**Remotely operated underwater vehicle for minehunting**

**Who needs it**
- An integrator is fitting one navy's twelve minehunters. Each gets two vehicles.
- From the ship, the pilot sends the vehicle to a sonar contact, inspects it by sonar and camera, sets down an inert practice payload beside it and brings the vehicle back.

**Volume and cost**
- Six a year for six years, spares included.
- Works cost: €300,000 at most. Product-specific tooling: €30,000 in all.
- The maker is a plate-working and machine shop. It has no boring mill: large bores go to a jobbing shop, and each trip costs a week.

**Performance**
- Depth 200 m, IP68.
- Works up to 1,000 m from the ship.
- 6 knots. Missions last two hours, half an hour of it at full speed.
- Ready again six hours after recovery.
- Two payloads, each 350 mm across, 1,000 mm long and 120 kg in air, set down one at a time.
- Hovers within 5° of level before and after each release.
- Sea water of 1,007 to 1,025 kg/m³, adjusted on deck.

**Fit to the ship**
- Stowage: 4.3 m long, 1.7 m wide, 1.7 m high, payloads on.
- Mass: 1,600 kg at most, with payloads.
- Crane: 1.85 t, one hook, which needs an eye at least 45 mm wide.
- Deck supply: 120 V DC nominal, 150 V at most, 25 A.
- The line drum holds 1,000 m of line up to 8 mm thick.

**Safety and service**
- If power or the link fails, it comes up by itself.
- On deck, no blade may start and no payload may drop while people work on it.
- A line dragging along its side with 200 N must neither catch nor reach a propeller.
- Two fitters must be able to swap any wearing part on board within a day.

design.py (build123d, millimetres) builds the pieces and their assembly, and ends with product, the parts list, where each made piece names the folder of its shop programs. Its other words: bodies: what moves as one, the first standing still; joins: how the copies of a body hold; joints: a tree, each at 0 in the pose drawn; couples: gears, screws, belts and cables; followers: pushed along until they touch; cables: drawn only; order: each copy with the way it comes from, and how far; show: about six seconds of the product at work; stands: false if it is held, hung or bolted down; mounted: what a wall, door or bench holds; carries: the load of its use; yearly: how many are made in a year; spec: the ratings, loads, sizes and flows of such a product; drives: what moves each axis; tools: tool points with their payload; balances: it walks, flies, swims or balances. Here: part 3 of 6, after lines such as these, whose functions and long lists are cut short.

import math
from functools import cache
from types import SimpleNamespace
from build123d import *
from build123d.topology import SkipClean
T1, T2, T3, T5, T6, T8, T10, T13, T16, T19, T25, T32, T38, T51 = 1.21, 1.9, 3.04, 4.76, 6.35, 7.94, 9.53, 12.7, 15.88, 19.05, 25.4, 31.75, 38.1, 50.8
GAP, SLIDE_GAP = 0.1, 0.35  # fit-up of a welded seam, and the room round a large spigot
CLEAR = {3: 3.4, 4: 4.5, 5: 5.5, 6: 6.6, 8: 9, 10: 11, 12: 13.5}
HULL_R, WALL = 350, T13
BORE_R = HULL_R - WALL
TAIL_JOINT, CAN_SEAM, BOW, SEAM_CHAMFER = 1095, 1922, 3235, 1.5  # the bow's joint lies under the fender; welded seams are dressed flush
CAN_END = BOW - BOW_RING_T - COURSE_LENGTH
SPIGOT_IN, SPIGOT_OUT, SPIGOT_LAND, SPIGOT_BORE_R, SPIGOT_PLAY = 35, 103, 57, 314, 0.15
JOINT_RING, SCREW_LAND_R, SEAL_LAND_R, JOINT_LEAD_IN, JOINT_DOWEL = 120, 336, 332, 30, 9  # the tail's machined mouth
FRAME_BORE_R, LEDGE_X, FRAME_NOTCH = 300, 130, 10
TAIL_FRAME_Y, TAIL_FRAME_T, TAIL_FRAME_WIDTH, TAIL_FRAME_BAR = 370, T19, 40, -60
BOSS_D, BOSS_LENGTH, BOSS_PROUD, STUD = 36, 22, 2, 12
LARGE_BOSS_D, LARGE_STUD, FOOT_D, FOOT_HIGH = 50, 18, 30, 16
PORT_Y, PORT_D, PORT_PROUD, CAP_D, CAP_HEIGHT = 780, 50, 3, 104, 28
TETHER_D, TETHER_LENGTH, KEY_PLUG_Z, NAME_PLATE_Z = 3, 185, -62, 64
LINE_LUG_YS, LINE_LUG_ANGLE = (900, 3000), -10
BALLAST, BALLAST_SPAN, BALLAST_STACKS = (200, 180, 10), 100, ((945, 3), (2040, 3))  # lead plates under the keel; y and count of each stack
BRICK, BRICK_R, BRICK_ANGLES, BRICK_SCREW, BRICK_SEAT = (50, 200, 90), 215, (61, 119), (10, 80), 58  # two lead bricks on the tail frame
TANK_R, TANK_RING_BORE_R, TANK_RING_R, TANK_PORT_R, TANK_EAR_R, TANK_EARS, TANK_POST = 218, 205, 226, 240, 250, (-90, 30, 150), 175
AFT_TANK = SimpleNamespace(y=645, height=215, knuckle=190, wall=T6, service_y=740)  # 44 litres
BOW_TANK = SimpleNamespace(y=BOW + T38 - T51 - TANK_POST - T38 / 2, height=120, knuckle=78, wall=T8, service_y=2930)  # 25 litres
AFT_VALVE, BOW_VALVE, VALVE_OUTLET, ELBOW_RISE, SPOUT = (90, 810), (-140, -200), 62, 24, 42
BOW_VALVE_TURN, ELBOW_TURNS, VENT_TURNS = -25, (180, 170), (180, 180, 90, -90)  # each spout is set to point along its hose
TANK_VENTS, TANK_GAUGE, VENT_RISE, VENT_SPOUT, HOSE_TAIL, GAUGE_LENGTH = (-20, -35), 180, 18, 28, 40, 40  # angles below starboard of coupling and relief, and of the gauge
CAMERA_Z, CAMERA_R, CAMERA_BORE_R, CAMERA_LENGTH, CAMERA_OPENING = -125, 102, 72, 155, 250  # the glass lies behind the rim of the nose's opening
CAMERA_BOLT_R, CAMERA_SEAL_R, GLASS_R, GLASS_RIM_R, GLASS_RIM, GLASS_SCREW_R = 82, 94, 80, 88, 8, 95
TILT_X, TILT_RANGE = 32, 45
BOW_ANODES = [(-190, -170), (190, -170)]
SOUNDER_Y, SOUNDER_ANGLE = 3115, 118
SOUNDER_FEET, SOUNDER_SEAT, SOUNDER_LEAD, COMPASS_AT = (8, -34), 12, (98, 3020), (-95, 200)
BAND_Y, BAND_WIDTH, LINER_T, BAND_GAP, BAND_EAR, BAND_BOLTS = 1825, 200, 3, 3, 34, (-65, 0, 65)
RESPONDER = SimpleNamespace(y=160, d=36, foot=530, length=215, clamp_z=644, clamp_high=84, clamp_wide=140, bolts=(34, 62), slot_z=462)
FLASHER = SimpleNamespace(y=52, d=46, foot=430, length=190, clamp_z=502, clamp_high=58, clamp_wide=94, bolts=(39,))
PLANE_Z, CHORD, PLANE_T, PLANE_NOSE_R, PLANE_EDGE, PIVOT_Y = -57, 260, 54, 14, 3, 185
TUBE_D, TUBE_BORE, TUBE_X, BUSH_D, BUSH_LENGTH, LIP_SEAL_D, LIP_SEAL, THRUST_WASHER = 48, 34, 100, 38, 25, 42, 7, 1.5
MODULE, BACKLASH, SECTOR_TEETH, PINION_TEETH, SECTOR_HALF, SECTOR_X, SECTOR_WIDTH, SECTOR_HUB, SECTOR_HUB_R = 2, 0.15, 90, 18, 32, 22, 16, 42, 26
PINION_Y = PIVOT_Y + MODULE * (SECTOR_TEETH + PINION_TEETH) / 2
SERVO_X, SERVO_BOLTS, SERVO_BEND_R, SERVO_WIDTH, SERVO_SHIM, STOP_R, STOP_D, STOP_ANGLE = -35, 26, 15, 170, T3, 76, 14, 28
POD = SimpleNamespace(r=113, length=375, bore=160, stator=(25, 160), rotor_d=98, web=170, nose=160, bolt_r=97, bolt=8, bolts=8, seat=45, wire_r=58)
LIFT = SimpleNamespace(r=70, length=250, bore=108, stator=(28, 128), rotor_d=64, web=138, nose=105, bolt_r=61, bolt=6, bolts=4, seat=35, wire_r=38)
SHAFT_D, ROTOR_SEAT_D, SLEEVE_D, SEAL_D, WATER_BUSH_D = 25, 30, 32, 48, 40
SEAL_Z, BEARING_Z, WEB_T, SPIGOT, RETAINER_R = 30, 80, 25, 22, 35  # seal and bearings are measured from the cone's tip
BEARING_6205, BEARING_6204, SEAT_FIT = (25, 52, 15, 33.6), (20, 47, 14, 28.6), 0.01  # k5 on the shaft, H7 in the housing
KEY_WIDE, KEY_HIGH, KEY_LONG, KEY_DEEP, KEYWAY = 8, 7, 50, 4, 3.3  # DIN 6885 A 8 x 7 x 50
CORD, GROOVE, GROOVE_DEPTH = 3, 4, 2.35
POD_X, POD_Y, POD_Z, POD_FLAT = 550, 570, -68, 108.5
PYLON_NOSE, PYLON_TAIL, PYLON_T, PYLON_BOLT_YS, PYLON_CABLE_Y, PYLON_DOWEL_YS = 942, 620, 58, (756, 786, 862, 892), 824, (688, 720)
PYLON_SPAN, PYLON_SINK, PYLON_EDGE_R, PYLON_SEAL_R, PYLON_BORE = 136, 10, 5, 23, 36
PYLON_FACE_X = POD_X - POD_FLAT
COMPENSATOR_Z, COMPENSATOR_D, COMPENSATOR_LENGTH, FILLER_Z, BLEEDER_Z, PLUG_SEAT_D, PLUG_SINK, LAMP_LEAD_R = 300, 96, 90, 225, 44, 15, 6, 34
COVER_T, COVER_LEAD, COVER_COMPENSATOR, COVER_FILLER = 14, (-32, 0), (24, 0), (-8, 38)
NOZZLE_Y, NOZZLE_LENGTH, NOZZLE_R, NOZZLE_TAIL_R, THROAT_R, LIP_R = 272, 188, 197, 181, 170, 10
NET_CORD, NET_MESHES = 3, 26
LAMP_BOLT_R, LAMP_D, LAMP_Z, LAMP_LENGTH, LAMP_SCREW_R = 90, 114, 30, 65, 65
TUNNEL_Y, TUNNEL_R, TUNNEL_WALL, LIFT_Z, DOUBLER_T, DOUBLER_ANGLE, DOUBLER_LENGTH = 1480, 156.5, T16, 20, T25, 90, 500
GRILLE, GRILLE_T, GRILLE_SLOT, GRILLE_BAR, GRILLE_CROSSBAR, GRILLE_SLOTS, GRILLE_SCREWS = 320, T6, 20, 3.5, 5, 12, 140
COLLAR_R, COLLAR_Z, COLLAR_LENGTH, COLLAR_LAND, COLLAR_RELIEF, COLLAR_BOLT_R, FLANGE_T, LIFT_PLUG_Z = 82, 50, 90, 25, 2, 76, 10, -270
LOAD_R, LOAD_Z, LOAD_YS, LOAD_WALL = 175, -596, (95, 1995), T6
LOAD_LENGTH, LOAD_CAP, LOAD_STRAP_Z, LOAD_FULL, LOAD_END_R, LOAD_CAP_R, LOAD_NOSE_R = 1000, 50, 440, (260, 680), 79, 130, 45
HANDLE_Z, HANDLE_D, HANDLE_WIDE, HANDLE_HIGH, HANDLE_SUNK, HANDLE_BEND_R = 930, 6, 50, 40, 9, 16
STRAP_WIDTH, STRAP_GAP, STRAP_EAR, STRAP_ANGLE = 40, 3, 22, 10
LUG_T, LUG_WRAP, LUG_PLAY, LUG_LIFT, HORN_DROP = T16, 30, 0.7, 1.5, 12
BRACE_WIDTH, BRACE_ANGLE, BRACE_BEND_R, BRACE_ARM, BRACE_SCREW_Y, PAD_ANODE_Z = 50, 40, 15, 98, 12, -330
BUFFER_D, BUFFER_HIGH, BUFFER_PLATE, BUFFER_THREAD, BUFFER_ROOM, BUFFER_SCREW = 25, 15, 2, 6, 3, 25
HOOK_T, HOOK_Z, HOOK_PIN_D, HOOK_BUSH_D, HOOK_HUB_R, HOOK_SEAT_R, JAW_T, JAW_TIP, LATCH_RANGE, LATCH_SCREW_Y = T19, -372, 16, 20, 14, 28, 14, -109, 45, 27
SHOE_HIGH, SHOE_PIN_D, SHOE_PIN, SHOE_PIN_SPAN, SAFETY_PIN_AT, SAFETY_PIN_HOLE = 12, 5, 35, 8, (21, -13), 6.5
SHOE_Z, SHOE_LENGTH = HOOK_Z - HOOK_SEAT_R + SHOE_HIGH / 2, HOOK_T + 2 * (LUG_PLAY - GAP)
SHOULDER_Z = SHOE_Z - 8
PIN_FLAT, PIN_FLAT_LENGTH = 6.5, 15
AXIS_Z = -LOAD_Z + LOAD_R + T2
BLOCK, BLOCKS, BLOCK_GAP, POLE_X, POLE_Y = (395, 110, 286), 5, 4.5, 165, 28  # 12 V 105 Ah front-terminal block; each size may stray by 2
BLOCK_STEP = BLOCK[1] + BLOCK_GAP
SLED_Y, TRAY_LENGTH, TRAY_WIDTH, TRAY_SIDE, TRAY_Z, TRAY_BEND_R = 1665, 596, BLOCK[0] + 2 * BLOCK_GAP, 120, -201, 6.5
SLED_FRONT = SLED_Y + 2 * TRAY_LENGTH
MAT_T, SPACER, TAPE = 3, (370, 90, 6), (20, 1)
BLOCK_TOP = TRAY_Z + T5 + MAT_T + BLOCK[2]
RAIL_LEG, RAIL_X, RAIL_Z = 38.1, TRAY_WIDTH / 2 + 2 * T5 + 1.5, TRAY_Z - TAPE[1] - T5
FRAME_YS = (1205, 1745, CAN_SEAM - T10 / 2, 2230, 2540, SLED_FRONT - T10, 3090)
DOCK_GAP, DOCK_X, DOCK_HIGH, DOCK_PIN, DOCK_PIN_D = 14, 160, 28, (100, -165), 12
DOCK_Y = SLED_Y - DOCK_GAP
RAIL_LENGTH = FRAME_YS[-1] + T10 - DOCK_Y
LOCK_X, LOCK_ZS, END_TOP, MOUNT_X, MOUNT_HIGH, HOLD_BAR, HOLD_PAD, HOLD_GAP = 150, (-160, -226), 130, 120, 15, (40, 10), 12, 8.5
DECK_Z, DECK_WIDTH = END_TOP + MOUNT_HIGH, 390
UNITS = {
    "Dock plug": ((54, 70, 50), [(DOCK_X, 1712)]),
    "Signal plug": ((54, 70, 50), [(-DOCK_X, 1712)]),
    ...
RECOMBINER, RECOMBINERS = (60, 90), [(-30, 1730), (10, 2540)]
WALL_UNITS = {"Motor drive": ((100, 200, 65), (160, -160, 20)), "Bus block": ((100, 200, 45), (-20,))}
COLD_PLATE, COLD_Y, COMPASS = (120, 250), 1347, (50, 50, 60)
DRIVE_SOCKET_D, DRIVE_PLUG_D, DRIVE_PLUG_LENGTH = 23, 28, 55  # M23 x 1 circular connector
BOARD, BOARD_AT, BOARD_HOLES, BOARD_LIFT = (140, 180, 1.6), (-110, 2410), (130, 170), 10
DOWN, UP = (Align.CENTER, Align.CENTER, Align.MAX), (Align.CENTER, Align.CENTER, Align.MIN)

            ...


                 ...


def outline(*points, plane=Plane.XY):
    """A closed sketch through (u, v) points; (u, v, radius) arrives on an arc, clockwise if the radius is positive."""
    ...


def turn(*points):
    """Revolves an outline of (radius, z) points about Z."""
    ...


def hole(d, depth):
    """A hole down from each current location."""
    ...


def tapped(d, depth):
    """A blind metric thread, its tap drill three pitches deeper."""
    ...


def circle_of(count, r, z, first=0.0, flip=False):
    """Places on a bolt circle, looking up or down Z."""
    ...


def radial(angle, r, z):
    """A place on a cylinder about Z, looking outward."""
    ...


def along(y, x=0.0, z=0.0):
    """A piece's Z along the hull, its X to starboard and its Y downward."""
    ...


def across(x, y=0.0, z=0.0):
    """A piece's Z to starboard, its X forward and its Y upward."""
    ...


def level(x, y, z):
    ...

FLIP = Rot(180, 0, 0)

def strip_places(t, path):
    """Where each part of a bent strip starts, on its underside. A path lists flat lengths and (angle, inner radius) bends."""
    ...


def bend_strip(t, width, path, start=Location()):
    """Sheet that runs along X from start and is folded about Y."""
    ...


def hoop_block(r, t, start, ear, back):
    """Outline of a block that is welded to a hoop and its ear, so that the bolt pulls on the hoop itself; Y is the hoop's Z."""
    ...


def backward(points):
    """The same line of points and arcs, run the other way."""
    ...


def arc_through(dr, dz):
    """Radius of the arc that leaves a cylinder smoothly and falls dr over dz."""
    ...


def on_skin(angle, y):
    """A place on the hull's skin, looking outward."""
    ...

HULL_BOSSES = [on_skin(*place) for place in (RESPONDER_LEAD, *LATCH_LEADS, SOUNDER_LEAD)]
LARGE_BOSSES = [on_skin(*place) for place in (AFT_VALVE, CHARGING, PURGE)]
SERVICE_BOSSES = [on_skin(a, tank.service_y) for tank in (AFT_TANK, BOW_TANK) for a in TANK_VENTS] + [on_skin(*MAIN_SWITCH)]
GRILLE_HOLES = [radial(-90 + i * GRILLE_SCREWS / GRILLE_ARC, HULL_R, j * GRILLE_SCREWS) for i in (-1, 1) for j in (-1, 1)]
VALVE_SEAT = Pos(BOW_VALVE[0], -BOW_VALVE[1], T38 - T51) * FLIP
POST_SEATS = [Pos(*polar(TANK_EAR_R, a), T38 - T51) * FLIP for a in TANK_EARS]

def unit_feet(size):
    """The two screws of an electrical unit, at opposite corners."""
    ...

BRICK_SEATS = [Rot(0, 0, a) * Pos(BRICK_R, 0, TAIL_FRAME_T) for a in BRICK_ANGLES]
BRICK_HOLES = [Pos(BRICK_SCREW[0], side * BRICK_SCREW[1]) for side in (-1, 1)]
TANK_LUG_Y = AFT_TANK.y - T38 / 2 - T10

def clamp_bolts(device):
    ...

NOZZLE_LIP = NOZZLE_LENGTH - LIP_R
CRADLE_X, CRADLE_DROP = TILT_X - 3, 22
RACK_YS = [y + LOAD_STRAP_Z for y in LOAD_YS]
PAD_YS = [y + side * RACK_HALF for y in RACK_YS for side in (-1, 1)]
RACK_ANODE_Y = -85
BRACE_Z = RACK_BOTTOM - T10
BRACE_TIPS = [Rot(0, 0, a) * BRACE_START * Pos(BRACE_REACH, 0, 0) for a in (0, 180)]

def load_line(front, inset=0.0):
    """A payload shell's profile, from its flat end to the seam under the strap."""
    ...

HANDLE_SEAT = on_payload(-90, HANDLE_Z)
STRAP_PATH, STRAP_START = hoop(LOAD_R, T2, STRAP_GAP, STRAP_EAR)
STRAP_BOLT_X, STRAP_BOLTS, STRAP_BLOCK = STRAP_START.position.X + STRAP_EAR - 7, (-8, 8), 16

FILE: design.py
def make_payload_strap():
    with BuildPart() as part:
        bend_strip(T2, STRAP_WIDTH, STRAP_PATH, STRAP_START)
        with Locations(*[(STRAP_BOLT_X, y, STRAP_GAP / 2 + T2) for y in STRAP_BOLTS]):
            hole(CLEAR[6], STRAP_GAP + 2 * T2)
    return part.part


def make_strap_block():
    with BuildPart() as part:
        extrude(hoop_block(LOAD_R, T2, STRAP_START, STRAP_EAR, STRAP_BLOCK), amount=STRAP_WIDTH / 2 - 4, both=True)
        with Locations(*[Pos(STRAP_BOLT_X, STRAP_BLOCK, y) * Rot(-90, 0, 0) for y in STRAP_BOLTS]):
            hole(CLEAR[6], STRAP_BLOCK)
    return part.part


def make_payload_lug():
    """A yoke across the strap. Its fork carries the shoe on two pins; its shoulders lie between the rack's horns. Y is the height above the payload's axis."""
    pin, shoulder, r = SHOE_Z - LOAD_Z, SHOULDER_Z - LOAD_Z, LOAD_R + T2 + GAP
    inner, outer, top, floor, foot = HOOK_T / 2 + LUG_PLAY, SHOE_PIN / 2, pin + SHOE_HIGH / 2, r + 1.5, polar(r, 90 - LUG_WRAP)
    side = [polar(r + 3, 90 - LUG_WRAP), (26, shoulder), (outer, shoulder), (outer, top - 3), (outer - 3, top), (inner, top), (inner, floor)]
    with BuildPart() as part:
        with BuildSketch() as sketch:
            add(outline((-foot[0], foot[1]), (*foot, r), *side, *[(-x, y) for x, y in side[::-1]]))
            fillet([v for v in sketch.vertices() if abs(v.X) < outer + 1 and v.Y < pin], 2.5)
        extrude(amount=LUG_T, dir=(0, 0, 1))
        with Locations(*[Pos(outer, pin, (LUG_T + side * SHOE_PIN_SPAN) / 2) * Rot(0, 90, 0) for side in (-1, 1)]):
            hole(SHOE_PIN_D, SHOE_PIN)
    return part.part


def make_lug_shoe():
    """Its sole has the jaw's radius, and bears 17 MPa at the rated load. It leaves the jaw's tip at once, so that the falling payload can't throw the hook open against the actuator's gears."""
    half, top = LUG_T / 2, SHOE_HIGH / 2
    edge = HOOK_SEAT_R - math.sqrt(HOOK_SEAT_R ** 2 - half ** 2) - top
    with BuildPart() as part:
        extrude(outline((-half, edge), (half, edge, -HOOK_SEAT_R), (half, top - 2), (half - 2, top), (2 - half, top), (-half, top - 2)), amount=SHOE_LENGTH, dir=(0, 0, 1))
        with Locations(*[(side * SHOE_PIN_SPAN / 2, 0, SHOE_LENGTH) for side in (-1, 1)]):
            hole(SHOE_PIN_D, SHOE_LENGTH)
    return part.part


# ---------------------------------------------------------------- battery sled
def make_rail():
    with BuildPart() as part:
        extrude(outline((0, 0), (RAIL_LEG, 0), (RAIL_LEG, T5), (T5, T5), (T5, RAIL_LEG), (0, RAIL_LEG)), amount=RAIL_LENGTH / 2, both=True)
    return part.part


DOCK_SOCKET_Z = DECK_Z + T5 + DOCK_HIGH


def make_dock_plate():
    """Stands on the rails' aft ends. The sled slides onto its two pins and into its two sockets, so that nothing is undone from the stern. Y is the height."""
    r, half = BORE_R - DOUBLER_T - 2 * GAP, RAIL_X + 2
    shoulder = math.sqrt(r ** 2 - half ** 2)
    with BuildPart() as part:
        with BuildSketch():
            add(outline((-half, RAIL_Z - 4), (half, RAIL_Z - 4), (half, shoulder), (-half, shoulder, -r)))
            with Locations((0, 0)):
                RectangleRounded(2 * half - 60, 280, 25, mode=Mode.SUBTRACT)
            with Locations((0, 200)):
                RectangleRounded(250, 130, 40, mode=Mode.SUBTRACT)
            with Locations((0, r)):
                Circle(FRAME_NOTCH, mode=Mode.SUBTRACT)
        extrude(amount=T10)
        for d, (x, y) in ((8, DOCK_PIN), (36, (DOCK_X, DOCK_SOCKET_Z))):
            with Locations((-x, y, T10), (x, y, T10)):
                hole(d, T10)
    return part.part


COLD_R = math.sqrt((BORE_R - GAP) ** 2 - (COLD_PLATE[0] / 2) ** 2) - T10


def make_cold_plate():
    """Welded to the hull along both its long edges, which lead a drive's 130 W into the sea with a rise of about 10 K."""
    with BuildPart() as part:
        Box(*COLD_PLATE, T10, align=DOWN)
        with Locations(*unit_feet(WALL_UNITS["Motor drive"][0])):
            hole(4, T10)
    return part.part


def channel(t, width, side, angle):
    """Path and start of a channel whose floor, width across inside, lies on z = 0."""
    path = [side, (angle, TRAY_BEND_R), width - 2 * TRAY_BEND_R, (angle, TRAY_BEND_R), side]
    return path, Pos(TRAY_BEND_R - width / 2, 0, 0) * strip_places(t, path)[2].inverse()


TRAY_PATH, TRAY_START = channel(T5, TRAY_WIDTH, TRAY_SIDE, 90)
DECK_PATH, DECK_START = channel(T5, DECK_WIDTH, 25, 90)


def make_battery_tray():
    with BuildPart() as part:
        bend_strip(T5, TRAY_LENGTH, TRAY_PATH, TRAY_START)
    return part.part


def make_tray_end():
    """Y is the height; the notch takes the hold-down bar, the shoulders the deck's mounts."""
    half, floor, notch = TRAY_WIDTH / 2 - GAP, TRAY_Z + T5 + GAP, BLOCK_TOP + HOLD_GAP
    with BuildPart() as part:
        with BuildSketch() as sketch:
            side = [(half, floor), (half, notch - 15), (MOUNT_X + 20, notch - 15), (MOUNT_X + 20, END_TOP), (MOUNT_X - 20, END_TOP), (40, notch)]
            Polygon(*side, *[(-x, y) for x, y in side[::-1]], align=None)
            fillet(sketch.vertices().group_by(Axis.Y)[0], 8)
            with Locations((0, -45)):
                RectangleRounded(260, 170, 30, mode=Mode.SUBTRACT)
        extrude(amount=T10)
        with Locations(*[(side * LOCK_X, LOCK_ZS[0], T10) for side in (-1, 1)]):
            hole(8, T10)
        with Locations(*[(side * DOCK_PIN[0], DOCK_PIN[1], T10) for side in (-1, 1)]):
            hole(DOCK_PIN_D + 1, T10)
        with Locations(*[Pos(x, y, T10 / 2) * Rot(-90, 0, 0) for x, y in ((-MOUNT_X, END_TOP), (0, notch), (MOUNT_X, END_TOP))]):
            tapped(5, 14)
    return part.part


END_YS = [SLED_Y + k * TRAY_LENGTH + dy for k in (0, 1) for dy in (T10 / 2, TRAY_LENGTH - T10 / 2)]
SLED_MIDDLE = SLED_Y + TRAY_LENGTH
MOUNT_PLACES = [(side * MOUNT_X, y) for y in (END_YS[0], END_YS[1], END_YS[3]) for side in (-1, 1)]
BLOCK_YS = [SLED_Y + (k + 0.5) * TRAY_LENGTH + (n - (BLOCKS - 1) / 2) * BLOCK_STEP for k in (0, 1) for n in range(BLOCKS)]


def make_hold_bar():
    """Clamps the blocks down and ties the two trays together."""
    with BuildPart() as part:
        Box(HOLD_BAR[0], 2 * TRAY_LENGTH, HOLD_BAR[1], align=UP)
        with Locations(*[(0, y - SLED_MIDDLE, HOLD_BAR[1]) for y in END_YS]):
            hole(CLEAR[5], HOLD_BAR[1])
    return part.part


def make_tray_mat():
    """Lifts the blocks' corners clear of the tray's bends."""
    with BuildPart() as part:
        Box(TRAY_WIDTH - 2 * TRAY_BEND_R - 1, TRAY_LENGTH - 2 * T10 - 12, MAT_T, align=UP)
    return part.part


def make_block_spacer():
    """Foam between the blocks and round them, which takes up their tolerance and their swelling."""
    with BuildPart() as part:
        Box(*SPACER)
    return part.part


def make_hold_pad():
    """Foam, squeezed by 1.5 to 5.5 mm over the blocks' range of heights."""
    with BuildPart() as part:
        Box(HOLD_BAR[0], TRAY_LENGTH - 2 * T10 - 4, HOLD_PAD, align=UP)
    return part.part


def make_lock_bar():
    """Ties the sled's front end to a frame. Once it is off, its two threads in the sled take the eye bolts by which that is drawn out."""
    with BuildPart() as part:
        with BuildSketch():
            with Locations((0, sum(LOCK_ZS) / 2)):
                RectangleRounded(2 * LOCK_X + 30, LOCK_ZS[0] - LOCK_ZS[1] + 30, 12)
        extrude(amount=T6)
        with Locations(*[(side * LOCK_X, z, T6) for side in (-1, 1) for z in LOCK_ZS]):
            hole(CLEAR[8], T6)
    return part.part


UNIT_SCREWS = [(x + dx, y + dy) for size, places in UNITS.values() for x, y in places for dx, dy in unit_feet(size)]
BOARD_POSTS = [(BOARD_AT[0] + i * BOARD_HOLES[0] / 2, BOARD_AT[1] + j * BOARD_HOLES[1] / 2) for i in (-1, 0, 1) for j in (-1, 0, 1)]
DECK_WINDOWS, DECK_WINDOW_D = [(POLE_X - 10, 1890), (POLE_X - 10, 2700)], 45


def make_deck():
    """Carries the small electronics, and spreads their 115 W."""
    with BuildPart() as part:
        bend_strip(T5, 2 * TRAY_LENGTH + 20, DECK_PATH, DECK_START)
        for d, places in ((CLEAR[5], MOUNT_PLACES), (4, UNIT_SCREWS), (3, BOARD_POSTS), (5, RECOMBINERS), (DECK_WINDOW_D, DECK_WINDOWS)):
            with Locations(*[(x, y - SLED_MIDDLE, T5) for x, y in places]):
                hole(d, T5)
    return part.part


def make_vehicle_board():
    with BuildPart() as part:
        Box(*BOARD, align=UP)
        with Locations(*[(x - BOARD_AT[0], y - BOARD_AT[1], BOARD[2]) for x, y in BOARD_POSTS]):
            hole(3.2, BOARD[2])
    return part.part


# ---------------------------------------------------------------- standard parts
HEAD = {3: (5.5, 2.5), 4: (7, 3), 5: (8.5, 4), 6: (10, 5), 8: (13, 6), 10: (16, 8), 12: (18, 10)}  # head and key of ISO 4762
NUT = {5: (8, 6), 6: (10, 7.2), 8: (13, 9.2), 10: (16, 11.4)}  # across flats and height of ISO 7040


def hexagon(af, z0, z1, mode=Mode.ADD):
    with BuildSketch(Plane.XY.offset(z0)) as sketch:
        RegularPolygon(af / 2, 6, major_radius=False)
    extrude(sketch.sketch, amount=z1 - z0, mode=mode)


def cap_screw(d, length):
    with BuildPart() as part:
        turn((0, -length), (d / 2, -length), (d / 2, 0), (HEAD[d][0] / 2, 0), (HEAD[d][0] / 2, d), (0, d))
        hexagon(HEAD[d][1], 0.45 * d, d, Mode.SUBTRACT)
    return part.part


def flat_screw(d, length):
    with BuildPart() as part:
        turn((0, -length), (d / 2, -length), (d / 2, -0.62 * d), (1.12 * d, 0), (0, 0))
        hexagon(HEAD[d][1] - 1, -0.44 * d, 0, Mode.SUBTRACT)
    return part.part


def button_screw(d, length):
    with BuildPart() as part:
        turn((0, -length), (d / 2, -length), (d / 2, 0), (0.95 * d, 0), (0.95 * d, 0.2 * d), (0.45 * d, 0.55 * d), (0, 0.55 * d))
        hexagon(0.6 * d, 0.15 * d, 0.55 * d, Mode.SUBTRACT)
    return part.part


def nut(d, height=None):
    with BuildPart() as part:
        hexagon(NUT[d][0], 0, height or NUT[d][1])
        Cylinder(d / 2, 30, mode=Mode.SUBTRACT)
    return part.part


def ring(bore, d, z0, z1):
    with BuildPart() as part:
        turn((bore / 2, z0), (d / 2, z0), (d / 2, z1), (bore / 2, z1))
    return part.part


def o_ring(bore, cord):
    with BuildPart() as part:
        Torus((bore + cord) / 2, cord / 2)
    return part.part


def dowel(d, length):
    with BuildPart() as part:
        turn((0, 0), (0.4 * d, 0), (d / 2, 0.1 * d), (d / 2, length - 0.1 * d), (0.4 * d, length), (0, length))
    return part.part


def coiled_pin(d, length):
    """Springs against its hole, and can be driven out again."""
    return dowel(d + 0.08, length)


def make_band_rivet():
    """Its tip bites into the liner, and keeps the band from creeping."""
    with BuildPart() as part:
        turn((0, -5), (0.5, -5), (2.04, -T3), (2.04, 0), (3.5, 0), (1, 2.4, -4), (0, 2.4))
    return part.part


def inner_ring(bearing): return ring(bearing[0], bearing[3], 0, bearing[2])
def outer_ring(bearing): return ring(bearing[3] + 0.1, bearing[1], 0, bearing[2])

def make_key():
    with BuildPart() as part:
        with BuildSketch(Plane.YZ):
            SlotOverall(KEY_LONG, KEY_WIDE, rotation=90)
        extrude(amount=KEY_HIGH)
    return part.part


def make_pylon_seal():
    with BuildSketch() as oval:
        SlotCenterToCenter(PYLON_BOLT_YS[-1] - PYLON_BOLT_YS[0], 2 * PYLON_SEAL_R)
    path = oval.sketch.wire()
    with BuildPart() as part:
        with BuildSketch(Plane(path @ 0, z_dir=path % 0)):
            Circle(CORD / 2)
        sweep(path=path)
    return part.part


def make_eye_bolt():
    with BuildPart() as part:
        turn((0, -9), (3, -9), (3, 0), (8, 0), (6, 6), (0, 6))
        with Locations(Pos(0, 0, 18) * Rot(90, 0, 0)):
            Torus(13, 3)
    return part.part


# ---------------------------------------------------------------- bought units
def stator(m): return ring(m.rotor_d + 2, m.bore - 0.04, *m.stator)


def rotor(m):
    with BuildPart() as part:
        add(ring(ROTOR_SEAT_D - 0.02, m.rotor_d, m.stator[0] + 5, m.stator[1] - 5))
        Box(ROTOR_SEAT_D / 2 + KEYWAY, KEY_WIDE, m.length, align=(Align.MIN, Align.CENTER, Align.MIN), mode=Mode.SUBTRACT)
    return part.part


def make_seal_head():
    """Carbon face, spring and drive ring of the mechanical seal; its rubber bellows grips the sleeve."""
    grip = SLEEVE_D / 2 - 0.04
    with BuildPart() as part:
        turn((17, 10), (21, 10), (21, 14), (22.5, 14), (22.5, 22), (20, 22), (20, 42), (22.5, 42), (22.5, 48), (grip, 48), (grip, 14), (17, 14))
    return part.part


def make_penetrator():
    with BuildPart() as part:
        turn((0, -STUD), (8, -STUD), (8, 6), (9, 6), (9, 16), (7, 24), (0, 24))
        hexagon(19, 0, 7)
        Cylinder(5.2, 60, mode=Mode.SUBTRACT)
    return part.part


def threaded_unit(d, length):
    """A gauge, valve or plug on an M16 x 1.5 stud."""
    with BuildPart() as part:
        turn((0, -STUD), (8, -STUD), (8, 0), (d / 2 - 3, 0), (d / 2 - 3, 8), (d / 2, 10), (d / 2, 0.65 * length), (d / 2 - 4, 0.7 * length), (d / 2 - 5, length), (0, length))
        hexagon(d - 4, 0, 8)
    return part.part


def make_key_plug():
    """A ribbed rubber grip with a pull tip, on its socket."""
    ribs = [p for k in range(4) for p in ((14 - 1.5 * k, 24 + 9 * k), (11.5 - 1.5 * k, 25 + 9 * k), (11.5 - 1.5 * k, 28 + 9 * k), (12.5 - 1.5 * k, 29 + 9 * k))]
    with BuildPart() as part:
        turn((0, -STUD), (8, -STUD), (8, 0), (11, 0), (11, 8), (14, 10), *ribs, (8, 60), (3, 63), (3, 72), (0, 72))
        hexagon(24, 0, 8)
    return part.part


def tailed_unit(length):
    """A coupling or valve whose hose tail reaches through its boss."""
    with BuildPart() as part:
        add(threaded_unit(28, length))
        Cylinder(4.5, HOSE_TAIL, align=DOWN)
    return part.part


def make_vent_elbow():
    with BuildPart() as part:
        turn((0, -STUD), (8, -STUD), (8, 0), (9, 0), (9, VENT_RISE + 6), (6, VENT_RISE + 9), (0, VENT_RISE + 9))
        hexagon(22, 0, 6)
        with Locations(Pos(0, 0, VENT_RISE) * Rot(0, 90, 0)):
            Cylinder(4.5, VENT_SPOUT, align=UP)
    return part.part


def large_stud():
    """The M30 x 2 stud of a fitting, below z = 0."""
    return [(0, -LARGE_STUD), (15, -LARGE_STUD), (15, 0)]


def make_pod_penetrator():
    """Screwed into the pod on the bench. Its moulded tail and the plug on that pass through the pylon's bore as the pod is offered up."""
    with BuildPart() as part:
        turn(*large_stud(), (17, 0), (17, 14), (15, 14), (15, 34), (12, 44), (0, 44))
        Cylinder(8.2, 100, mode=Mode.SUBTRACT)
    return part.part


def make_capped_fitting():
    """A socket or coupling through the hull, with its pressure cap on."""
    with BuildPart() as part:
        turn(*large_stud(), (18, 0), (18, 10), (21, 10), (21, 34), (18, 38), (0, 38))
        hexagon(41, 0, 8)
    return part.part


def spout(z):
    """A hose spigot along X at the height z."""
    with Locations(Pos(0, 0, z) * Rot(0, 90, 0)):
        Cylinder(13, SPOUT, align=UP)


def make_flood_valve():
    """The sea enters through a strainer in the stud."""
    with BuildPart() as part:
        turn((10, -LARGE_STUD + 2), (10, -LARGE_STUD), *large_stud()[1:], (19, 0), (19, 12), (22, 12), (22, 78), (20, 78), (20, 112), (0, 112), (0, -LARGE_STUD + 2))
        hexagon(41, 0, 10)
        spout(VALVE_OUTLET)
    return part.part


def make_tank_elbow():
    with BuildPart() as part:
        turn(*large_stud(), (16, 0), (16, ELBOW_RISE + 12), (12, ELBOW_RISE + 16), (0, ELBOW_RISE + 16))
        hexagon(36, 0, 8)
        spout(ELBOW_RISE)
    return part.part


def make_oil_plug():
    with BuildPart() as part:
        turn((0, -9), (4, -9), (4, 0), (7, 0), (7, 4), (0, 4))
        hexagon(5, 0.5, 4, Mode.SUBTRACT)
    return part.part


COMPENSATOR_DROP = POD.bore / 2 - COMPENSATOR_D / 2 - 3


def make_pod_compensator():
    """Lies in the pod's front chamber, on a saddle with an O-ring; the sea reaches its bladder through the hollow screw."""
    with BuildPart() as part:
        with Locations(radial(90, POD.bore / 2 + 1, 0)):
            Cylinder(18, 20, align=DOWN)
        Cylinder(POD.bore / 2 - 0.01, 100, mode=Mode.INTERSECT)
        with Locations((0, COMPENSATOR_DROP, 0)):
            Cylinder(COMPENSATOR_D / 2, COMPENSATOR_LENGTH)
        with Locations(radial(90, POD.bore / 2, 0)):
            hole(16, 18)
    return part.part


def make_hollow_screw():
    with BuildPart() as part:
        turn((4, -40), (8, -40), (8, 0), (14, 0), (14, 7), (4, 7))
        hexagon(10, 1, 7, Mode.SUBTRACT)
    return part.part


def make_lift_compensator():
    with BuildPart() as part:
        turn((0, -STUD), (8, -STUD), (8, 0), (12, 0), (12, 8), (28, 8), (28, 62), (25, 66), (4, 66), (4, 60), (0, 60))
        hexagon(24, 0, 8)
    return part.part


def make_lift_plug():
    """A right-angle plug over the connector in the tunnel's wall."""
    with BuildPart() as part:
        turn((9.02, 9), (13, 9), (13, 42), (10, 46), (0, 46), (0, 24), (9.02, 24))
        with Locations(Pos(0, 0, 35) * Rot(90, 0, 0)):
            Cylinder(8, 26, align=UP)
    return part.part


def make_lamp():
    with BuildPart() as part:
        turn((0, 0), (LAMP_D / 2, 0), (LAMP_D / 2, LAMP_LENGTH), (48, LAMP_LENGTH), (10, LAMP_LENGTH + 14, -95), (0, LAMP_LENGTH + 14))
    return part.part


def net_meshes(rows, margin):
    """Diamond openings between rows, each as its corners (row value, share of half a mesh's angle) and the angle of its middle."""
    last, meshes = len(rows) - 1, []
    for k, row in enumerate(rows):
        way = math.copysign(margin, rows[1] - rows[0])
        low, high = rows[max(k - 1, 0)] + way, rows[min(k + 1, last)] - way
        corners = [(low, 0), (row, 1), (high, 0), (row, -1)] if 0 < k < last else [(high, 0), (low, -0.85), (low, 0.85)] if k == 0 else [(low, 0), (high, 0.85), (high, -0.85)]
        meshes += [(corners, 180 / NET_MESHES * (2 * n + k + 1)) for n in range(NET_MESHES)]
    return meshes


def make_net():
    """A sock of diamond netting over the nozzle, gathered behind the spinner and turned in at the inlet."""
    arc, c, step = arc_through(NOZZLE_R - NOZZLE_TAIL_R, NOZZLE_LIP), NET_CORD, 180 / NET_MESHES
    barrel = lambda z: NOZZLE_R - arc + math.sqrt(arc ** 2 - (NOZZLE_LIP - z) ** 2)

    def gathered(radii, z):
        windows = [Wire.make_polygon([(*polar(r, a + share * (step - math.degrees(0.6 * c / r))), z) for r, share in corners]) for corners, a in net_meshes(radii, c)]
        rim, eye = (Wire.make_circle(r, Plane.XY.offset(z)) for r in (radii[0] + 1, radii[-1] - 1))
        return Solid.extrude(Face(rim, [eye, *windows]), (0, 0, c))

    with BuildPart() as sock:
        turn((NOZZLE_TAIL_R, 0, arc), (NOZZLE_TAIL_R, -c), (NOZZLE_TAIL_R + c, -c), (NOZZLE_R + c, NOZZLE_LIP, -arc), (NOZZLE_R + c, NOZZLE_LENGTH + c - 1), (NOZZLE_R, NOZZLE_LENGTH + c - 1), (NOZZLE_R, NOZZLE_LIP))
    cutters = [Solid.extrude(Face(Wire.make_polygon([(NOZZLE_TAIL_R - 20, share * (barrel(z) * sin(step) - 0.7 * c), z) for z, share in corners])), (60, 0, 0)).rotate(Axis.Z, a)
               for corners, a in net_meshes([(NOZZLE_LENGTH - 1) * k / 8 for k in range(9)], 0.7 * c)]
    with SkipClean():
        return sock.part.cut(*cutters).fuse(gathered([NOZZLE_TAIL_R, 152, 122, 90, 56], -c), gathered([NOZZLE_R, 175, 153], NOZZLE_LENGTH - 1))


def make_plane_gearmotor():
    """Z is the output's axis; the motor stands on top of the worm box."""
    with BuildPart() as part:
        with BuildSketch():
            RectangleRounded(70, 70, 8)
        extrude(amount=52)
        with Locations(Pos(0, 35, 28) * Rot(-90, 0, 0)):
            Cylinder(24, 115, align=UP)
        with Locations((0, 0, 52)):
            hole(14.1, 30)
        with Locations(*[Pos(i * SERVO_BOLTS, j * SERVO_BOLTS, 0) * FLIP for i in (-1, 1) for j in (-1, 1)]):
            hole(6, 14)
    return part.part


def make_plane_gearmotor_shaft():
    with BuildPart() as part:
        turn((0, -32), (6.99, -32), (6.99, 35), (6.4, 36), (0, 36))
        with Locations(radial(0, 8, 29)):
            hole(5, 16)
    return part.part


def make_tilt_servo():
    with BuildPart() as part:
        with BuildSketch():
            with Locations((8, 0)):
                RectangleRounded(46, 36, 4)
        extrude(amount=25)
        with Locations(FLIP):
            hole(8.1, 8)
        with Locations(*[Pos(22, y, 0) * FLIP for y in (-12, 12)]):
            hole(3, 9)
    return part.part


def make_tilt_servo_horn():
    with BuildPart() as part:
        turn((0, CRADLE_X - TILT_X - T3), (11, CRADLE_X - TILT_X - T3), (11, -0.3), (4, -0.3), (4, 7.5), (0, 7.5))
        with Locations((-7, 0, -0.3), (7, 0, -0.3)):
            hole(3, 6)
    return part.part


def make_camera():
    with BuildPart() as part:
        with Locations((0, -5, 0)):
            Box(44, 50, 2 * CRADLE_DROP)
        with Locations(Pos(0, 20, 0) * Rot(-90, 0, 0)):
            Cylinder(16, 26, align=UP)
        with Locations(*[Pos(0, y, -CRADLE_DROP) * FLIP for y in (-10, 10)]):
            hole(3, 8)
    return part.part


def make_glass_dome():
    bore = CAMERA_BORE_R
    with BuildPart() as part:
        turn((bore, 0, bore), (GLASS_RIM_R, 0), (GLASS_RIM_R, GLASS_RIM), (math.sqrt(GLASS_R ** 2 - GLASS_RIM ** 2), GLASS_RIM), (3, math.sqrt(GLASS_R ** 2 - 9), -GLASS_R),
             (0, math.sqrt(GLASS_R ** 2 - 9)), (0, math.sqrt(bore ** 2 - 9)), (3, math.sqrt(bore ** 2 - 9)))
    return part.part


def sonar_head(width, height, screws, d):
    """A potted array with a curved front; its screws enter at z = 0."""
    with BuildPart() as part:
        extrude(outline((-width / 2, -45), (width / 2, -45), (width / 2, 20), (-width / 2, 20, -width)), amount=height, dir=(0, 0, 1))
        with Locations(*[Pos(x, 0, 0) * FLIP for x in screws]):
            hole(d, 15)
    return part.part


SOUNDER_AXIS = 40


def make_sounder():
    """An echo sounder in its fairing, which runs forward along -X; z = 0 is the hull's skin."""
    with BuildPart() as part:
        revolve(Pos(0, 0, SOUNDER_AXIS) * outline((18, 0), (18, 20), (0, 36), (-110, 36), (-250, 12, -420), (-250, 0), plane=Plane.XZ), Axis((0, 0, SOUNDER_AXIS), (1, 0, 0)))
        with Locations((sum(SOUNDER_FEET) / 2, 0, 0)):
            Box(SOUNDER_FEET[0] - SOUNDER_FEET[1] + FOOT_D + 8, 80, FOOT_HIGH, align=UP, mode=Mode.SUBTRACT)
        with Locations(*[(x, 0, 2 * SOUNDER_AXIS) for x in SOUNDER_FEET]):
            hole(CLEAR[8], 2 * SOUNDER_AXIS)
            hole(15, 2 * SOUNDER_AXIS - FOOT_HIGH - SOUNDER_SEAT)
    return part.part


def waist(device):
    """The seat of a device's saddles, between two shoulders."""
    r, middle, half = device.d / 2, device.clamp_z - device.foot, device.clamp_high / 2 + 0.2
    return [(r + 1.5, middle - half), (r, middle - half), (r, middle + half), (r + 1.5, middle + half)]


def make_responder():
    r, top = RESPONDER.d / 2 + 1.5, RESPONDER.length
    with BuildPart() as part:
        turn((0, 0), (11, 0), (14, 3), (14, 55), (r, 64), *waist(RESPONDER), (r, top - 10), (r - 9, top, -10), (0, top))
    return part.part


FLASHER_LENS = 45


def make_flasher():
    r, top = FLASHER.d / 2 + 1.5, FLASHER.length - FLASHER_LENS
    with BuildPart() as part:
        turn((0, 0), (r - 3, 0), (r, 3), *waist(FLASHER), (r, top - 6), (r - 5, top), (0, top))
    return part.part


def make_flasher_lens():
    with BuildPart() as part:
        turn((0, 0), (18, 0), (18, FLASHER_LENS - 16), (2, FLASHER_LENS, -16), (0, FLASHER_LENS))
    return part.part


def make_bend_relief():
    r = TETHER_D / 2 + 0.1
    with BuildPart() as part:
        turn((r, 12), (4.95, 12), (4.95, 0), (15, 0), (15, -16), (9, -20), (7, -110), (4.5, -118), (r, -118))
    return part.part


def make_tether_potting():
    """Seals the tether into its fitting."""
    r, start = TETHER_D / 2 + 0.05, 14 - TETHER_LENGTH
    with BuildPart() as part:
        turn((r, start), (4.23, start), (4.23, -109.98), (6.98, -109.98), (6.98, 24), (r, 24))
    return part.part


def make_grommet():
    r = DECK_WINDOW_D / 2
    with BuildPart() as part:
        turn((r - 4, -2), (r + 0.5, -2), (r + 1.5, 0), (r, 0), (r, T5), (r + 3, T5), (r + 3, T5 + 2), (r - 4, T5 + 2))
    return part.part


def make_latch_actuator():
    with BuildPart() as part:
        with BuildSketch():
            RectangleRounded(2 * LATCH_SCREW_Y + 14, 38, 6)
        extrude(amount=6)
        turn((0, 6), (21, 6), (21, 122), (17, 126), (8, 126), (8, 138), (0, 138))
        with Locations(FLIP):
            hole(24.1, 20)
        with Locations((-LATCH_SCREW_Y, 0, 6), (LATCH_SCREW_Y, 0, 6)):
            hole(CLEAR[5], 6)
    return part.part


def make_latch_actuator_output():
    with BuildPart() as part:
        add(ring(HOOK_PIN_D, 24, 1.2, 19.5))
        with Locations((PIN_FLAT + 0.03, 0, 1.2)):
            Box(2.5, 10, 18.3, align=(Align.MIN, Align.CENTER, Align.MIN))
    return part.part


def make_anode():
    with BuildPart() as part:
        with BuildSketch():
            SlotOverall(70, 34)
        extrude(amount=20, taper=10)
        with Locations((0, 0, 20)):
            hole(CLEAR[8], 20)
            hole(15, 10)
    return part.part


def make_ballast_plate():
    with BuildPart() as part:
        with BuildSketch():
            RectangleRounded(BALLAST[1], BALLAST[0], 20)
        extrude(amount=BALLAST[2])
        with Locations((-BALLAST_SPAN / 2, 0, BALLAST[2]), (BALLAST_SPAN / 2, 0, BALLAST[2])):
            hole(10, BALLAST[2])
    return part.part


def make_trim_brick():
    with BuildPart() as part:
        Box(*BRICK, align=UP)
        with Locations(*[place * Pos(0, 0, BRICK[2]) for place in BRICK_HOLES]):
            hole(10, BRICK[2])
            hole(26, BRICK[2] - BRICK_SEAT)
    return part.part


def make_payload_filling():
    """Inert grout, poured in through the tail."""
    nose, tail, level_z = load_line(True, LOAD_WALL + 0.02), load_line(False, LOAD_WALL + 0.02), LOAD_CAP + 12
    with BuildPart() as part:
        turn((0, nose[0][1]), *nose[:2], *backward(tail[:2]), (0, tail[0][1]))
        split(bisect_by=Plane.XY.offset(level_z), keep=Keep.TOP)
        with Locations(*[HANDLE_SEAT * Pos(0, side * HANDLE_WIDE / 2, 0) for side in (-1, 1)]):
            hole(HANDLE_D + 2, HANDLE_SUNK + 3)
    return part.part


def make_battery_block():
    with BuildPart() as part:
        Box(*BLOCK, align=UP)
        fillet(part.edges().filter_by(Axis.Y).group_by(Axis.Z)[0], 2)
        with Locations((POLE_X, -POLE_Y, BLOCK[2]), (POLE_X, POLE_Y, BLOCK[2])):
            Cylinder(10, 8, align=UP)
        with Locations((POLE_X, -POLE_Y, BLOCK[2] + 8), (POLE_X, POLE_Y, BLOCK[2] + 8)):
            hole(6, 14)
    return part.part


def stud_mount(d, size, height, depth):
    """A rubber mount or a spacer: a stud below, a thread above."""
    with BuildPart() as part:
        turn((0, -2 * d), (d / 2, -2 * d), (d / 2, 0), (size / 2, 0), (size / 2, height), (d / 2, height), (d / 2, height - depth), (0, height - depth))
    return part.part


def unit_sockets(size):
    """Keyed sockets on a unit's lid: an aft row, then a forward row."""
    across_lid = (-size[0] / 3, 0, size[0] / 3) if size[0] > 55 else (0,)
    return [(x, side * (size[1] / 2 - 12)) for side in (-1, 1) for x in across_lid]


def boxed_unit(size):
    with BuildPart() as part:
        with BuildSketch():
            RectangleRounded(size[0], size[1], 4)
        extrude(amount=size[2])
        Box(size[0], size[1] + 32, 3, align=UP)
        with Locations(*[(*p, size[2]) for p in unit_sockets(size)]):
            Cylinder(8, 8, align=UP)
        with Locations(*[(*p, 3) for p in unit_feet(size)]):
            hole(CLEAR[4], 3)
    return part.part


def make_motor_drive():
    size = WALL_UNITS["Motor drive"][0]
    with BuildPart() as part:
        add(boxed_unit(size))
        with Locations((*unit_sockets(size)[1], size[2])):
            Cylinder(DRIVE_SOCKET_D / 2, 8, align=UP)
    return part.part


def make_drive_plug():
    """Ends a thruster's cable at its drive, a hand's length inside the tail joint; z = 0 is the socket's face."""
    r, bore = DRIVE_PLUG_D / 2, DRIVE_SOCKET_D / 2
    with BuildPart() as part:
        turn((bore, -7), (r, -7), (r, 14), (r - 1.5, 14), (r - 1.5, 40), (10, DRIVE_PLUG_LENGTH), (0, DRIVE_PLUG_LENGTH), (0, 0), (bore, 0))
    return part.part


def make_dock_plug():
    with BuildPart() as part:
        add(boxed_unit(UNITS["Dock plug"][0]))
        with Locations(Pos(0, 0, DOCK_HIGH) * Rot(90, 0, 0)):
            Cylinder(13, UNITS["Dock plug"][1][0][1] - DOCK_Y + 12, align=UP)
    return part.part


def make_dock_socket():
    """Its insert floats, and the funnel finds the plug."""
    with BuildPart() as part:
        turn((0, -30), (15, -30), (15, -T10 - 2), (18, -T10 - 2), (18, 0), (21, 0), (21, 6), (17, 6), (13.05, 0), (13.05, -16), (0, -16))
    return part.part


def make_dock_pin():
    r, end = DOCK_PIN_D / 2, DOCK_GAP + T10 + 1
    with BuildPart() as part:
        turn((0, -9), (4, -9), (4, 0), (r + 1, 0), (r + 1, 8), (r, 8), (r, end - 6), (r - 3, end), (0, end))
        hexagon(17, 0, 8)
    return part.part


def make_slide_tape():
    with BuildPart() as part:
        Box(TAPE[0], RAIL_LENGTH - 20, TAPE[1], align=UP)
    return part.part


def make_recombiner():
    d, height = RECOMBINER
    with BuildPart() as part:
        turn((0, -8), (2.5, -8), (2.5, 0), (12, 0), (12, 12), (d / 2, 12), (d / 2, height - 4), (d / 2 - 4, height), (0, height))
    return part.part


def make_leak_sensor():
    with BuildPart() as part:
        Box(20, 40, 10, align=UP)
    return part.part


def make_brace_pad():
    """The steel back of a rubber buffer; z = 0 is its face."""
    r, deep = BUFFER_D / 2, BUFFER_THREAD + BUFFER_PLATE
    with BuildPart() as part:
        turn((0, -deep), (6.5, -deep), (6.5, -BUFFER_PLATE), (r, -BUFFER_PLATE), (r, 0), (4, 0), (4, -BUFFER_THREAD), (0, -BUFFER_THREAD))
    return part.part


def make_pad_rubber():
    r, deep = BUFFER_D / 2, BUFFER_THREAD + BUFFER_PLATE
    with BuildPart() as part:
        turn((0, -BUFFER_HIGH), (r - 1, -BUFFER_HIGH), (r, 1 - BUFFER_HIGH), (r, -BUFFER_PLATE), (6.5, -BUFFER_PLATE), (6.5, -deep), (0, -deep))
    return part.part


def pole_eye():
    """The moulded end of a battery lead at each current location; the pole screw's head shuts it."""
    Cylinder(13, 12, align=UP)
    Cylinder(CLEAR[6] / 2, 12, align=UP, mode=Mode.SUBTRACT)
    with Locations((0, 0, 12)):
        hole(19, 12 - T2)


def make_battery_link():
    span = BLOCK_STEP - 2 * POLE_Y
    with BuildPart() as part:
        with Locations(Pos(0, 0, 6) * Rot(90, 0, 0)):
            Cylinder(5.5, span - 22)
        with Locations((0, -span / 2, 0), (0, span / 2, 0)):
            pole_eye()
    return part.part


def make_pole_screw():
    with BuildPart() as part:
        turn((0, -12), (3, -12), (3, 0), (9.2, 0), (9.2, 10), (0, 10))
        hexagon(15, 10, 17)
    return part.part


def make_cable_lug():
    with BuildPart() as part:
        with Locations(Pos(11, 0, 6) * Rot(0, 90, 0)):
            Cylinder(5.5, 15, align=UP)
        pole_eye()
    return part.part


# ---------------------------------------------------------------- where the copies go
SIDES = (-1, 1)  # port, starboard
PODS = [along(POD_Y, side * POD_X, POD_Z) for side in SIDES]
LIFT_AT = level(0, TUNNEL_Y, LIFT_Z) * FLIP
DRIVES = [(PODS[0], POD), (PODS[1], POD), (LIFT_AT, LIFT)]
LAMPS = [pod * Pos(0, 0, POD.length) for pod in PODS]
LIFT_END = LIFT_AT * Pos(0, 0, LIFT.length) * FLIP
COVER_LEAD_AT, COVER_COMPENSATOR_AT, COVER_FILLER_AT = (LIFT_END * Pos(*p, -COVER_T) * FLIP for p in (COVER_LEAD, COVER_COMPENSATOR, COVER_FILLER))
PYLONS = [Plane((side * PYLON_FACE_X, PYLON_CABLE_Y, AXIS_Z + POD_Z), x_dir=(0, 1, 0), z_dir=(side, 0, 0)).location for side in SIDES]
BOSSES = [along(0) * place * Pos(0, 0, BOSS_PROUD) for place in HULL_BOSSES] + [level(0, TUNNEL_Y, 0) * radial(-90, TUNNEL_R - TUNNEL_WALL - BOSS_PROUD, LIFT_PLUG_Z) * Rot(0, 180, 0)]
FITTINGS = [along(0) * place * Pos(0, 0, BOSS_PROUD) for place in LARGE_BOSSES]
SERVICE = [along(0) * place * Pos(0, 0, BOSS_PROUD) for place in SERVICE_BOSSES]
PORT = along(0) * radial(-90, HULL_R + PORT_PROUD, PORT_Y)
BAND_AT = level(0, BAND_Y, 0) * Rot(0, -90, 0)
TUBES = [level(side * TUBE_X, PIVOT_Y, PLANE_Z) * Rot(0, 90 * side, 0) for side in SIDES]
PLANE_SHAFT = across(0, PIVOT_Y, PLANE_Z)
PINION = across(SECTOR_X - 2, PINION_Y, PLANE_Z) * Rot(0, 0, 180 / PINION_TEETH)
SERVO = across(SERVO_X, PINION_Y, PLANE_Z)
BOW_FACE = BOW + T38
CAMERA = along(BOW_FACE, 0, CAMERA_Z)
TILT = level(0, BOW_FACE + CAMERA_LENGTH, CAMERA_Z)
TILT_SERVO = CAMERA * Pos(TILT_X + T3, 0, CAMERA_LENGTH) * Rot(0, 90, 0)
RACKS = [across(0, y, HOOK_Z) for y in RACK_YS]
LATCHES = [rack * Pos(0, 0, T38 / 2 + T10) for rack in RACKS]
BRACES = [level(0, y, BRACE_Z) for y in PAD_YS]
BUFFERS = [brace * tip * Pos(0, 0, -BUFFER_ROOM) for brace in BRACES for tip in BRACE_TIPS]
LOADS = [along(y, 0, LOAD_Z) for y in LOAD_YS]
STRAPS = [level(0, y, LOAD_Z) * Rot(0, -STRAP_ANGLE, 0) for y in RACK_YS]
ANODES = [along(BOW_FACE, x, z) for x, z in BOW_ANODES] + [latch * Pos(RACK_ANODE_Y, 0, 0) for latch in LATCHES] + [across(-T38 / 2, PAD_YS[0], PAD_ANODE_Z) * FLIP]
STAND = Rot(90, 0, 0)  # a plate's Y upward, its Z aft
LOCK_BAR = level(0, SLED_FRONT, 0) * Rot(0, 0, 180) * STAND
DOCK = level(0, DOCK_Y, 0) * Rot(0, 0, 180) * STAND  # the dock plate's front face
TANKS = [along(tank.y) for tank in (AFT_TANK, BOW_TANK)]
ELBOWS = [tank * radial(90, TANK_PORT_R, 0) * Rot(0, 0, way) for tank, way in zip(TANKS, ELBOW_TURNS)]
VENTS = [port * Rot(0, 0, way) for port, way in zip([tank * radial(a, TANK_PORT_R, 0) for tank in TANKS for a in TANK_VENTS], VENT_TURNS)]
GAUGES = [tank * radial(TANK_GAUGE, TANK_PORT_R, 0) for tank in TANKS]
VALVES = [FITTINGS[0] * Pos(0, 0, -BOSS_LENGTH) * FLIP, along(BOW) * VALVE_SEAT * Rot(0, 0, BOW_VALVE_TURN)]
POSTS = [along(BOW) * seat for seat in POST_SEATS]
SOUNDER = along(0) * on_skin(SOUNDER_ANGLE, SOUNDER_Y) * Pos(0, 0, GAP)
STACKS = [along(0) * radial(90, HULL_R + GAP, y) for y, _ in BALLAST_STACKS]
STACK_TOPS = [stack * Pos(side * BALLAST_SPAN / 2, 0, FOOT_HIGH + count * BALLAST[2]) for stack, (_, count) in zip(STACKS, BALLAST_STACKS) for side in SIDES]
BRICKS = [along(TAIL_FRAME_Y) * seat for seat in BRICK_SEATS]
BRICK_TOPS = [brick * place * Pos(0, 0, BRICK_SEAT) for brick in BRICKS for place in BRICK_HOLES]
GRILLES = [along(TUNNEL_Y) * Rot(0, 0, a) for a in (0, 180)]
WALLS = {name: [along(0) * radial(a, COLD_R, COLD_Y) * FLIP * Rot(0, 0, 90) for a in angles] for name, (_, angles) in WALL_UNITS.items()}
COLD_PLATES = [place for places in WALLS.values() for place in places]
DRIVE_SOCKET = Pos(*unit_sockets(WALL_UNITS["Motor drive"][0])[1], WALL_UNITS["Motor drive"][0][2] + 8)
TRAY_YS = [SLED_Y + (k + 0.5) * TRAY_LENGTH for k in (0, 1)]
SPACER_Z = TRAY_Z + 92
DECK_TOP, POLE_TOP = DECK_Z + T5, BLOCK_TOP + 8
LINK_YS = [(a + b) / 2 for k, (a, b) in enumerate(zip(BLOCK_YS, BLOCK_YS[1:])) if k != BLOCKS - 1]
POLE_YS = [y + side * POLE_Y for y in BLOCK_YS for side in SIDES]
CABLE_POLES = [POLE_YS[k] for k in (0, 2 * BLOCKS - 1, 2 * BLOCKS, -1)]
FIN_BOLTS = [p for device in (RESPONDER, FLASHER) for p in clamp_bolts(device)]


def each(frames, places):
    return [frame * place for frame in frames for place in places]


def in_drives(z):
    """One place in each of the three thrusters; z is worked out from its sizes."""
    return [frame * Pos(0, 0, z(m)) for frame, m in DRIVES]


def floor_z(m):
    return BEARING_Z - m.nose + 2 * BEARING_6205[2]


def sunk(z):
    """An O-ring that lies in a face groove cut at z."""
    return Pos(0, 0, z - GROOVE_DEPTH + CORD / 2)


def placed(shape, name):
    return [place * shape for place in PLACES[name]]


THRUST_BEARINGS = [frame * Pos(0, 0, floor_z(m) - k * BEARING_6205[2]) for frame, m in DRIVES for k in (2, 1)]
PLACES = {
    "Aft can": [along(TAIL_JOINT)],
    "Forward can": [along(CAN_SEAM)],
    "Frame": [along(y) for y in FRAME_YS],
    "Spigot ring": [along(TAIL_JOINT - SPIGOT_OUT)],
    "Bow ring": [along(BOW)],
    "Bow course": [along(CAN_END)],
    "Rail": [Plane((side * RAIL_X, DOCK_Y + RAIL_LENGTH / 2, AXIS_Z + RAIL_Z), x_dir=(-side, 0, 0), z_dir=(0, side, 0)).location for side in SIDES],
    "Slide tape": [level(side * (TRAY_WIDTH / 2 - TRAY_BEND_R - TAPE[0] / 2), DOCK_Y + RAIL_LENGTH / 2, RAIL_Z + T5) for side in SIDES],
    "Dock plate": [DOCK * Pos(0, 0, -T10)],
    "Dock pin": [DOCK * Pos(side * DOCK_PIN[0], DOCK_PIN[1], 0) for side in SIDES],
    "Dock socket": [DOCK * Pos(-DOCK_X, DOCK_SOCKET_Z, 0)],
    "Signal socket": [DOCK * Pos(DOCK_X, DOCK_SOCKET_Z, 0)],
    "Cold plate": COLD_PLATES,
    **WALLS,

    "Drive plug": each(WALLS["Motor drive"], [DRIVE_SOCKET]),
    "Wall screw": each(COLD_PLATES, [Pos(*p, 3) for p in unit_feet(WALL_UNITS["Motor drive"][0])]),
    "Grille": GRILLES,
    "Grille screw": each(GRILLES, [place * Pos(0, 0, GRILLE_T) for place in GRILLE_HOLES]),
    "Large boss": FITTINGS,
    "Charging socket": FITTINGS[1:2],
    "Purge coupling": FITTINGS[2:],
    "Tunnel": [level(0, TUNNEL_Y, 0)],
    "Tunnel doubler": [along(TUNNEL_Y) * Rot(0, 0, a) for a in (0, 180)],
    "Lift collar": [LIFT_AT * Pos(0, 0, COLLAR_Z)],
    "Tunnel strut": [LIFT_AT * place * STAND * Pos(0, 0, -T10 / 2) for place in circle_of(4, 0, COLLAR_Z, 45)],
    "Penetrator boss": BOSSES + SERVICE,
    "Main switch": SERVICE[4:],
    "Line lug": [along(0) * on_skin(LINE_LUG_ANGLE, y) * STAND * Pos(0, 0.1, -T10 / 2) for y in LINE_LUG_YS],
    "Tail shell": [along(0)],
    "Tail frame": [along(TAIL_FRAME_Y)],
    "Joint ring": [along(TAIL_JOINT)],
    "Joint dowel": [along(0) * radial(90, SCREW_LAND_R - SPIGOT_PLAY - 14, TAIL_JOINT - JOINT_DOWEL)],
    "Foot": each(STACKS, [Pos(side * BALLAST_SPAN / 2, 0, 0) for side in SIDES]) + [SOUNDER * Pos(x, 0, 0) for x in SOUNDER_FEET],
    "Ballast plate": [stack * Pos(0, 0, FOOT_HIGH + n * BALLAST[2]) for stack, (_, count) in zip(STACKS, BALLAST_STACKS) for n in range(count)],
    "Trim brick": BRICKS,
    "Ballast washer": STACK_TOPS + BRICK_TOPS,
    "Ballast screw": each(STACK_TOPS, [Pos(0, 0, 2)]),
    "Brick screw": each(BRICK_TOPS, [Pos(0, 0, 2)]),
    # compensating tanks: aft, bow
    "Tank ring": TANKS,
    "Aft tank shell": each(TANKS[:1], [FLIP * Pos(0, 0, T38 / 2), Pos(0, 0, T38 / 2)]),
    "Bow tank shell": each(TANKS[1:], [FLIP * Pos(0, 0, T38 / 2), Pos(0, 0, T38 / 2)]),
    "Tank lug": [along(TANK_LUG_Y) * Rot(0, 0, a) for a in TANK_EARS],
    "Tank post": POSTS,
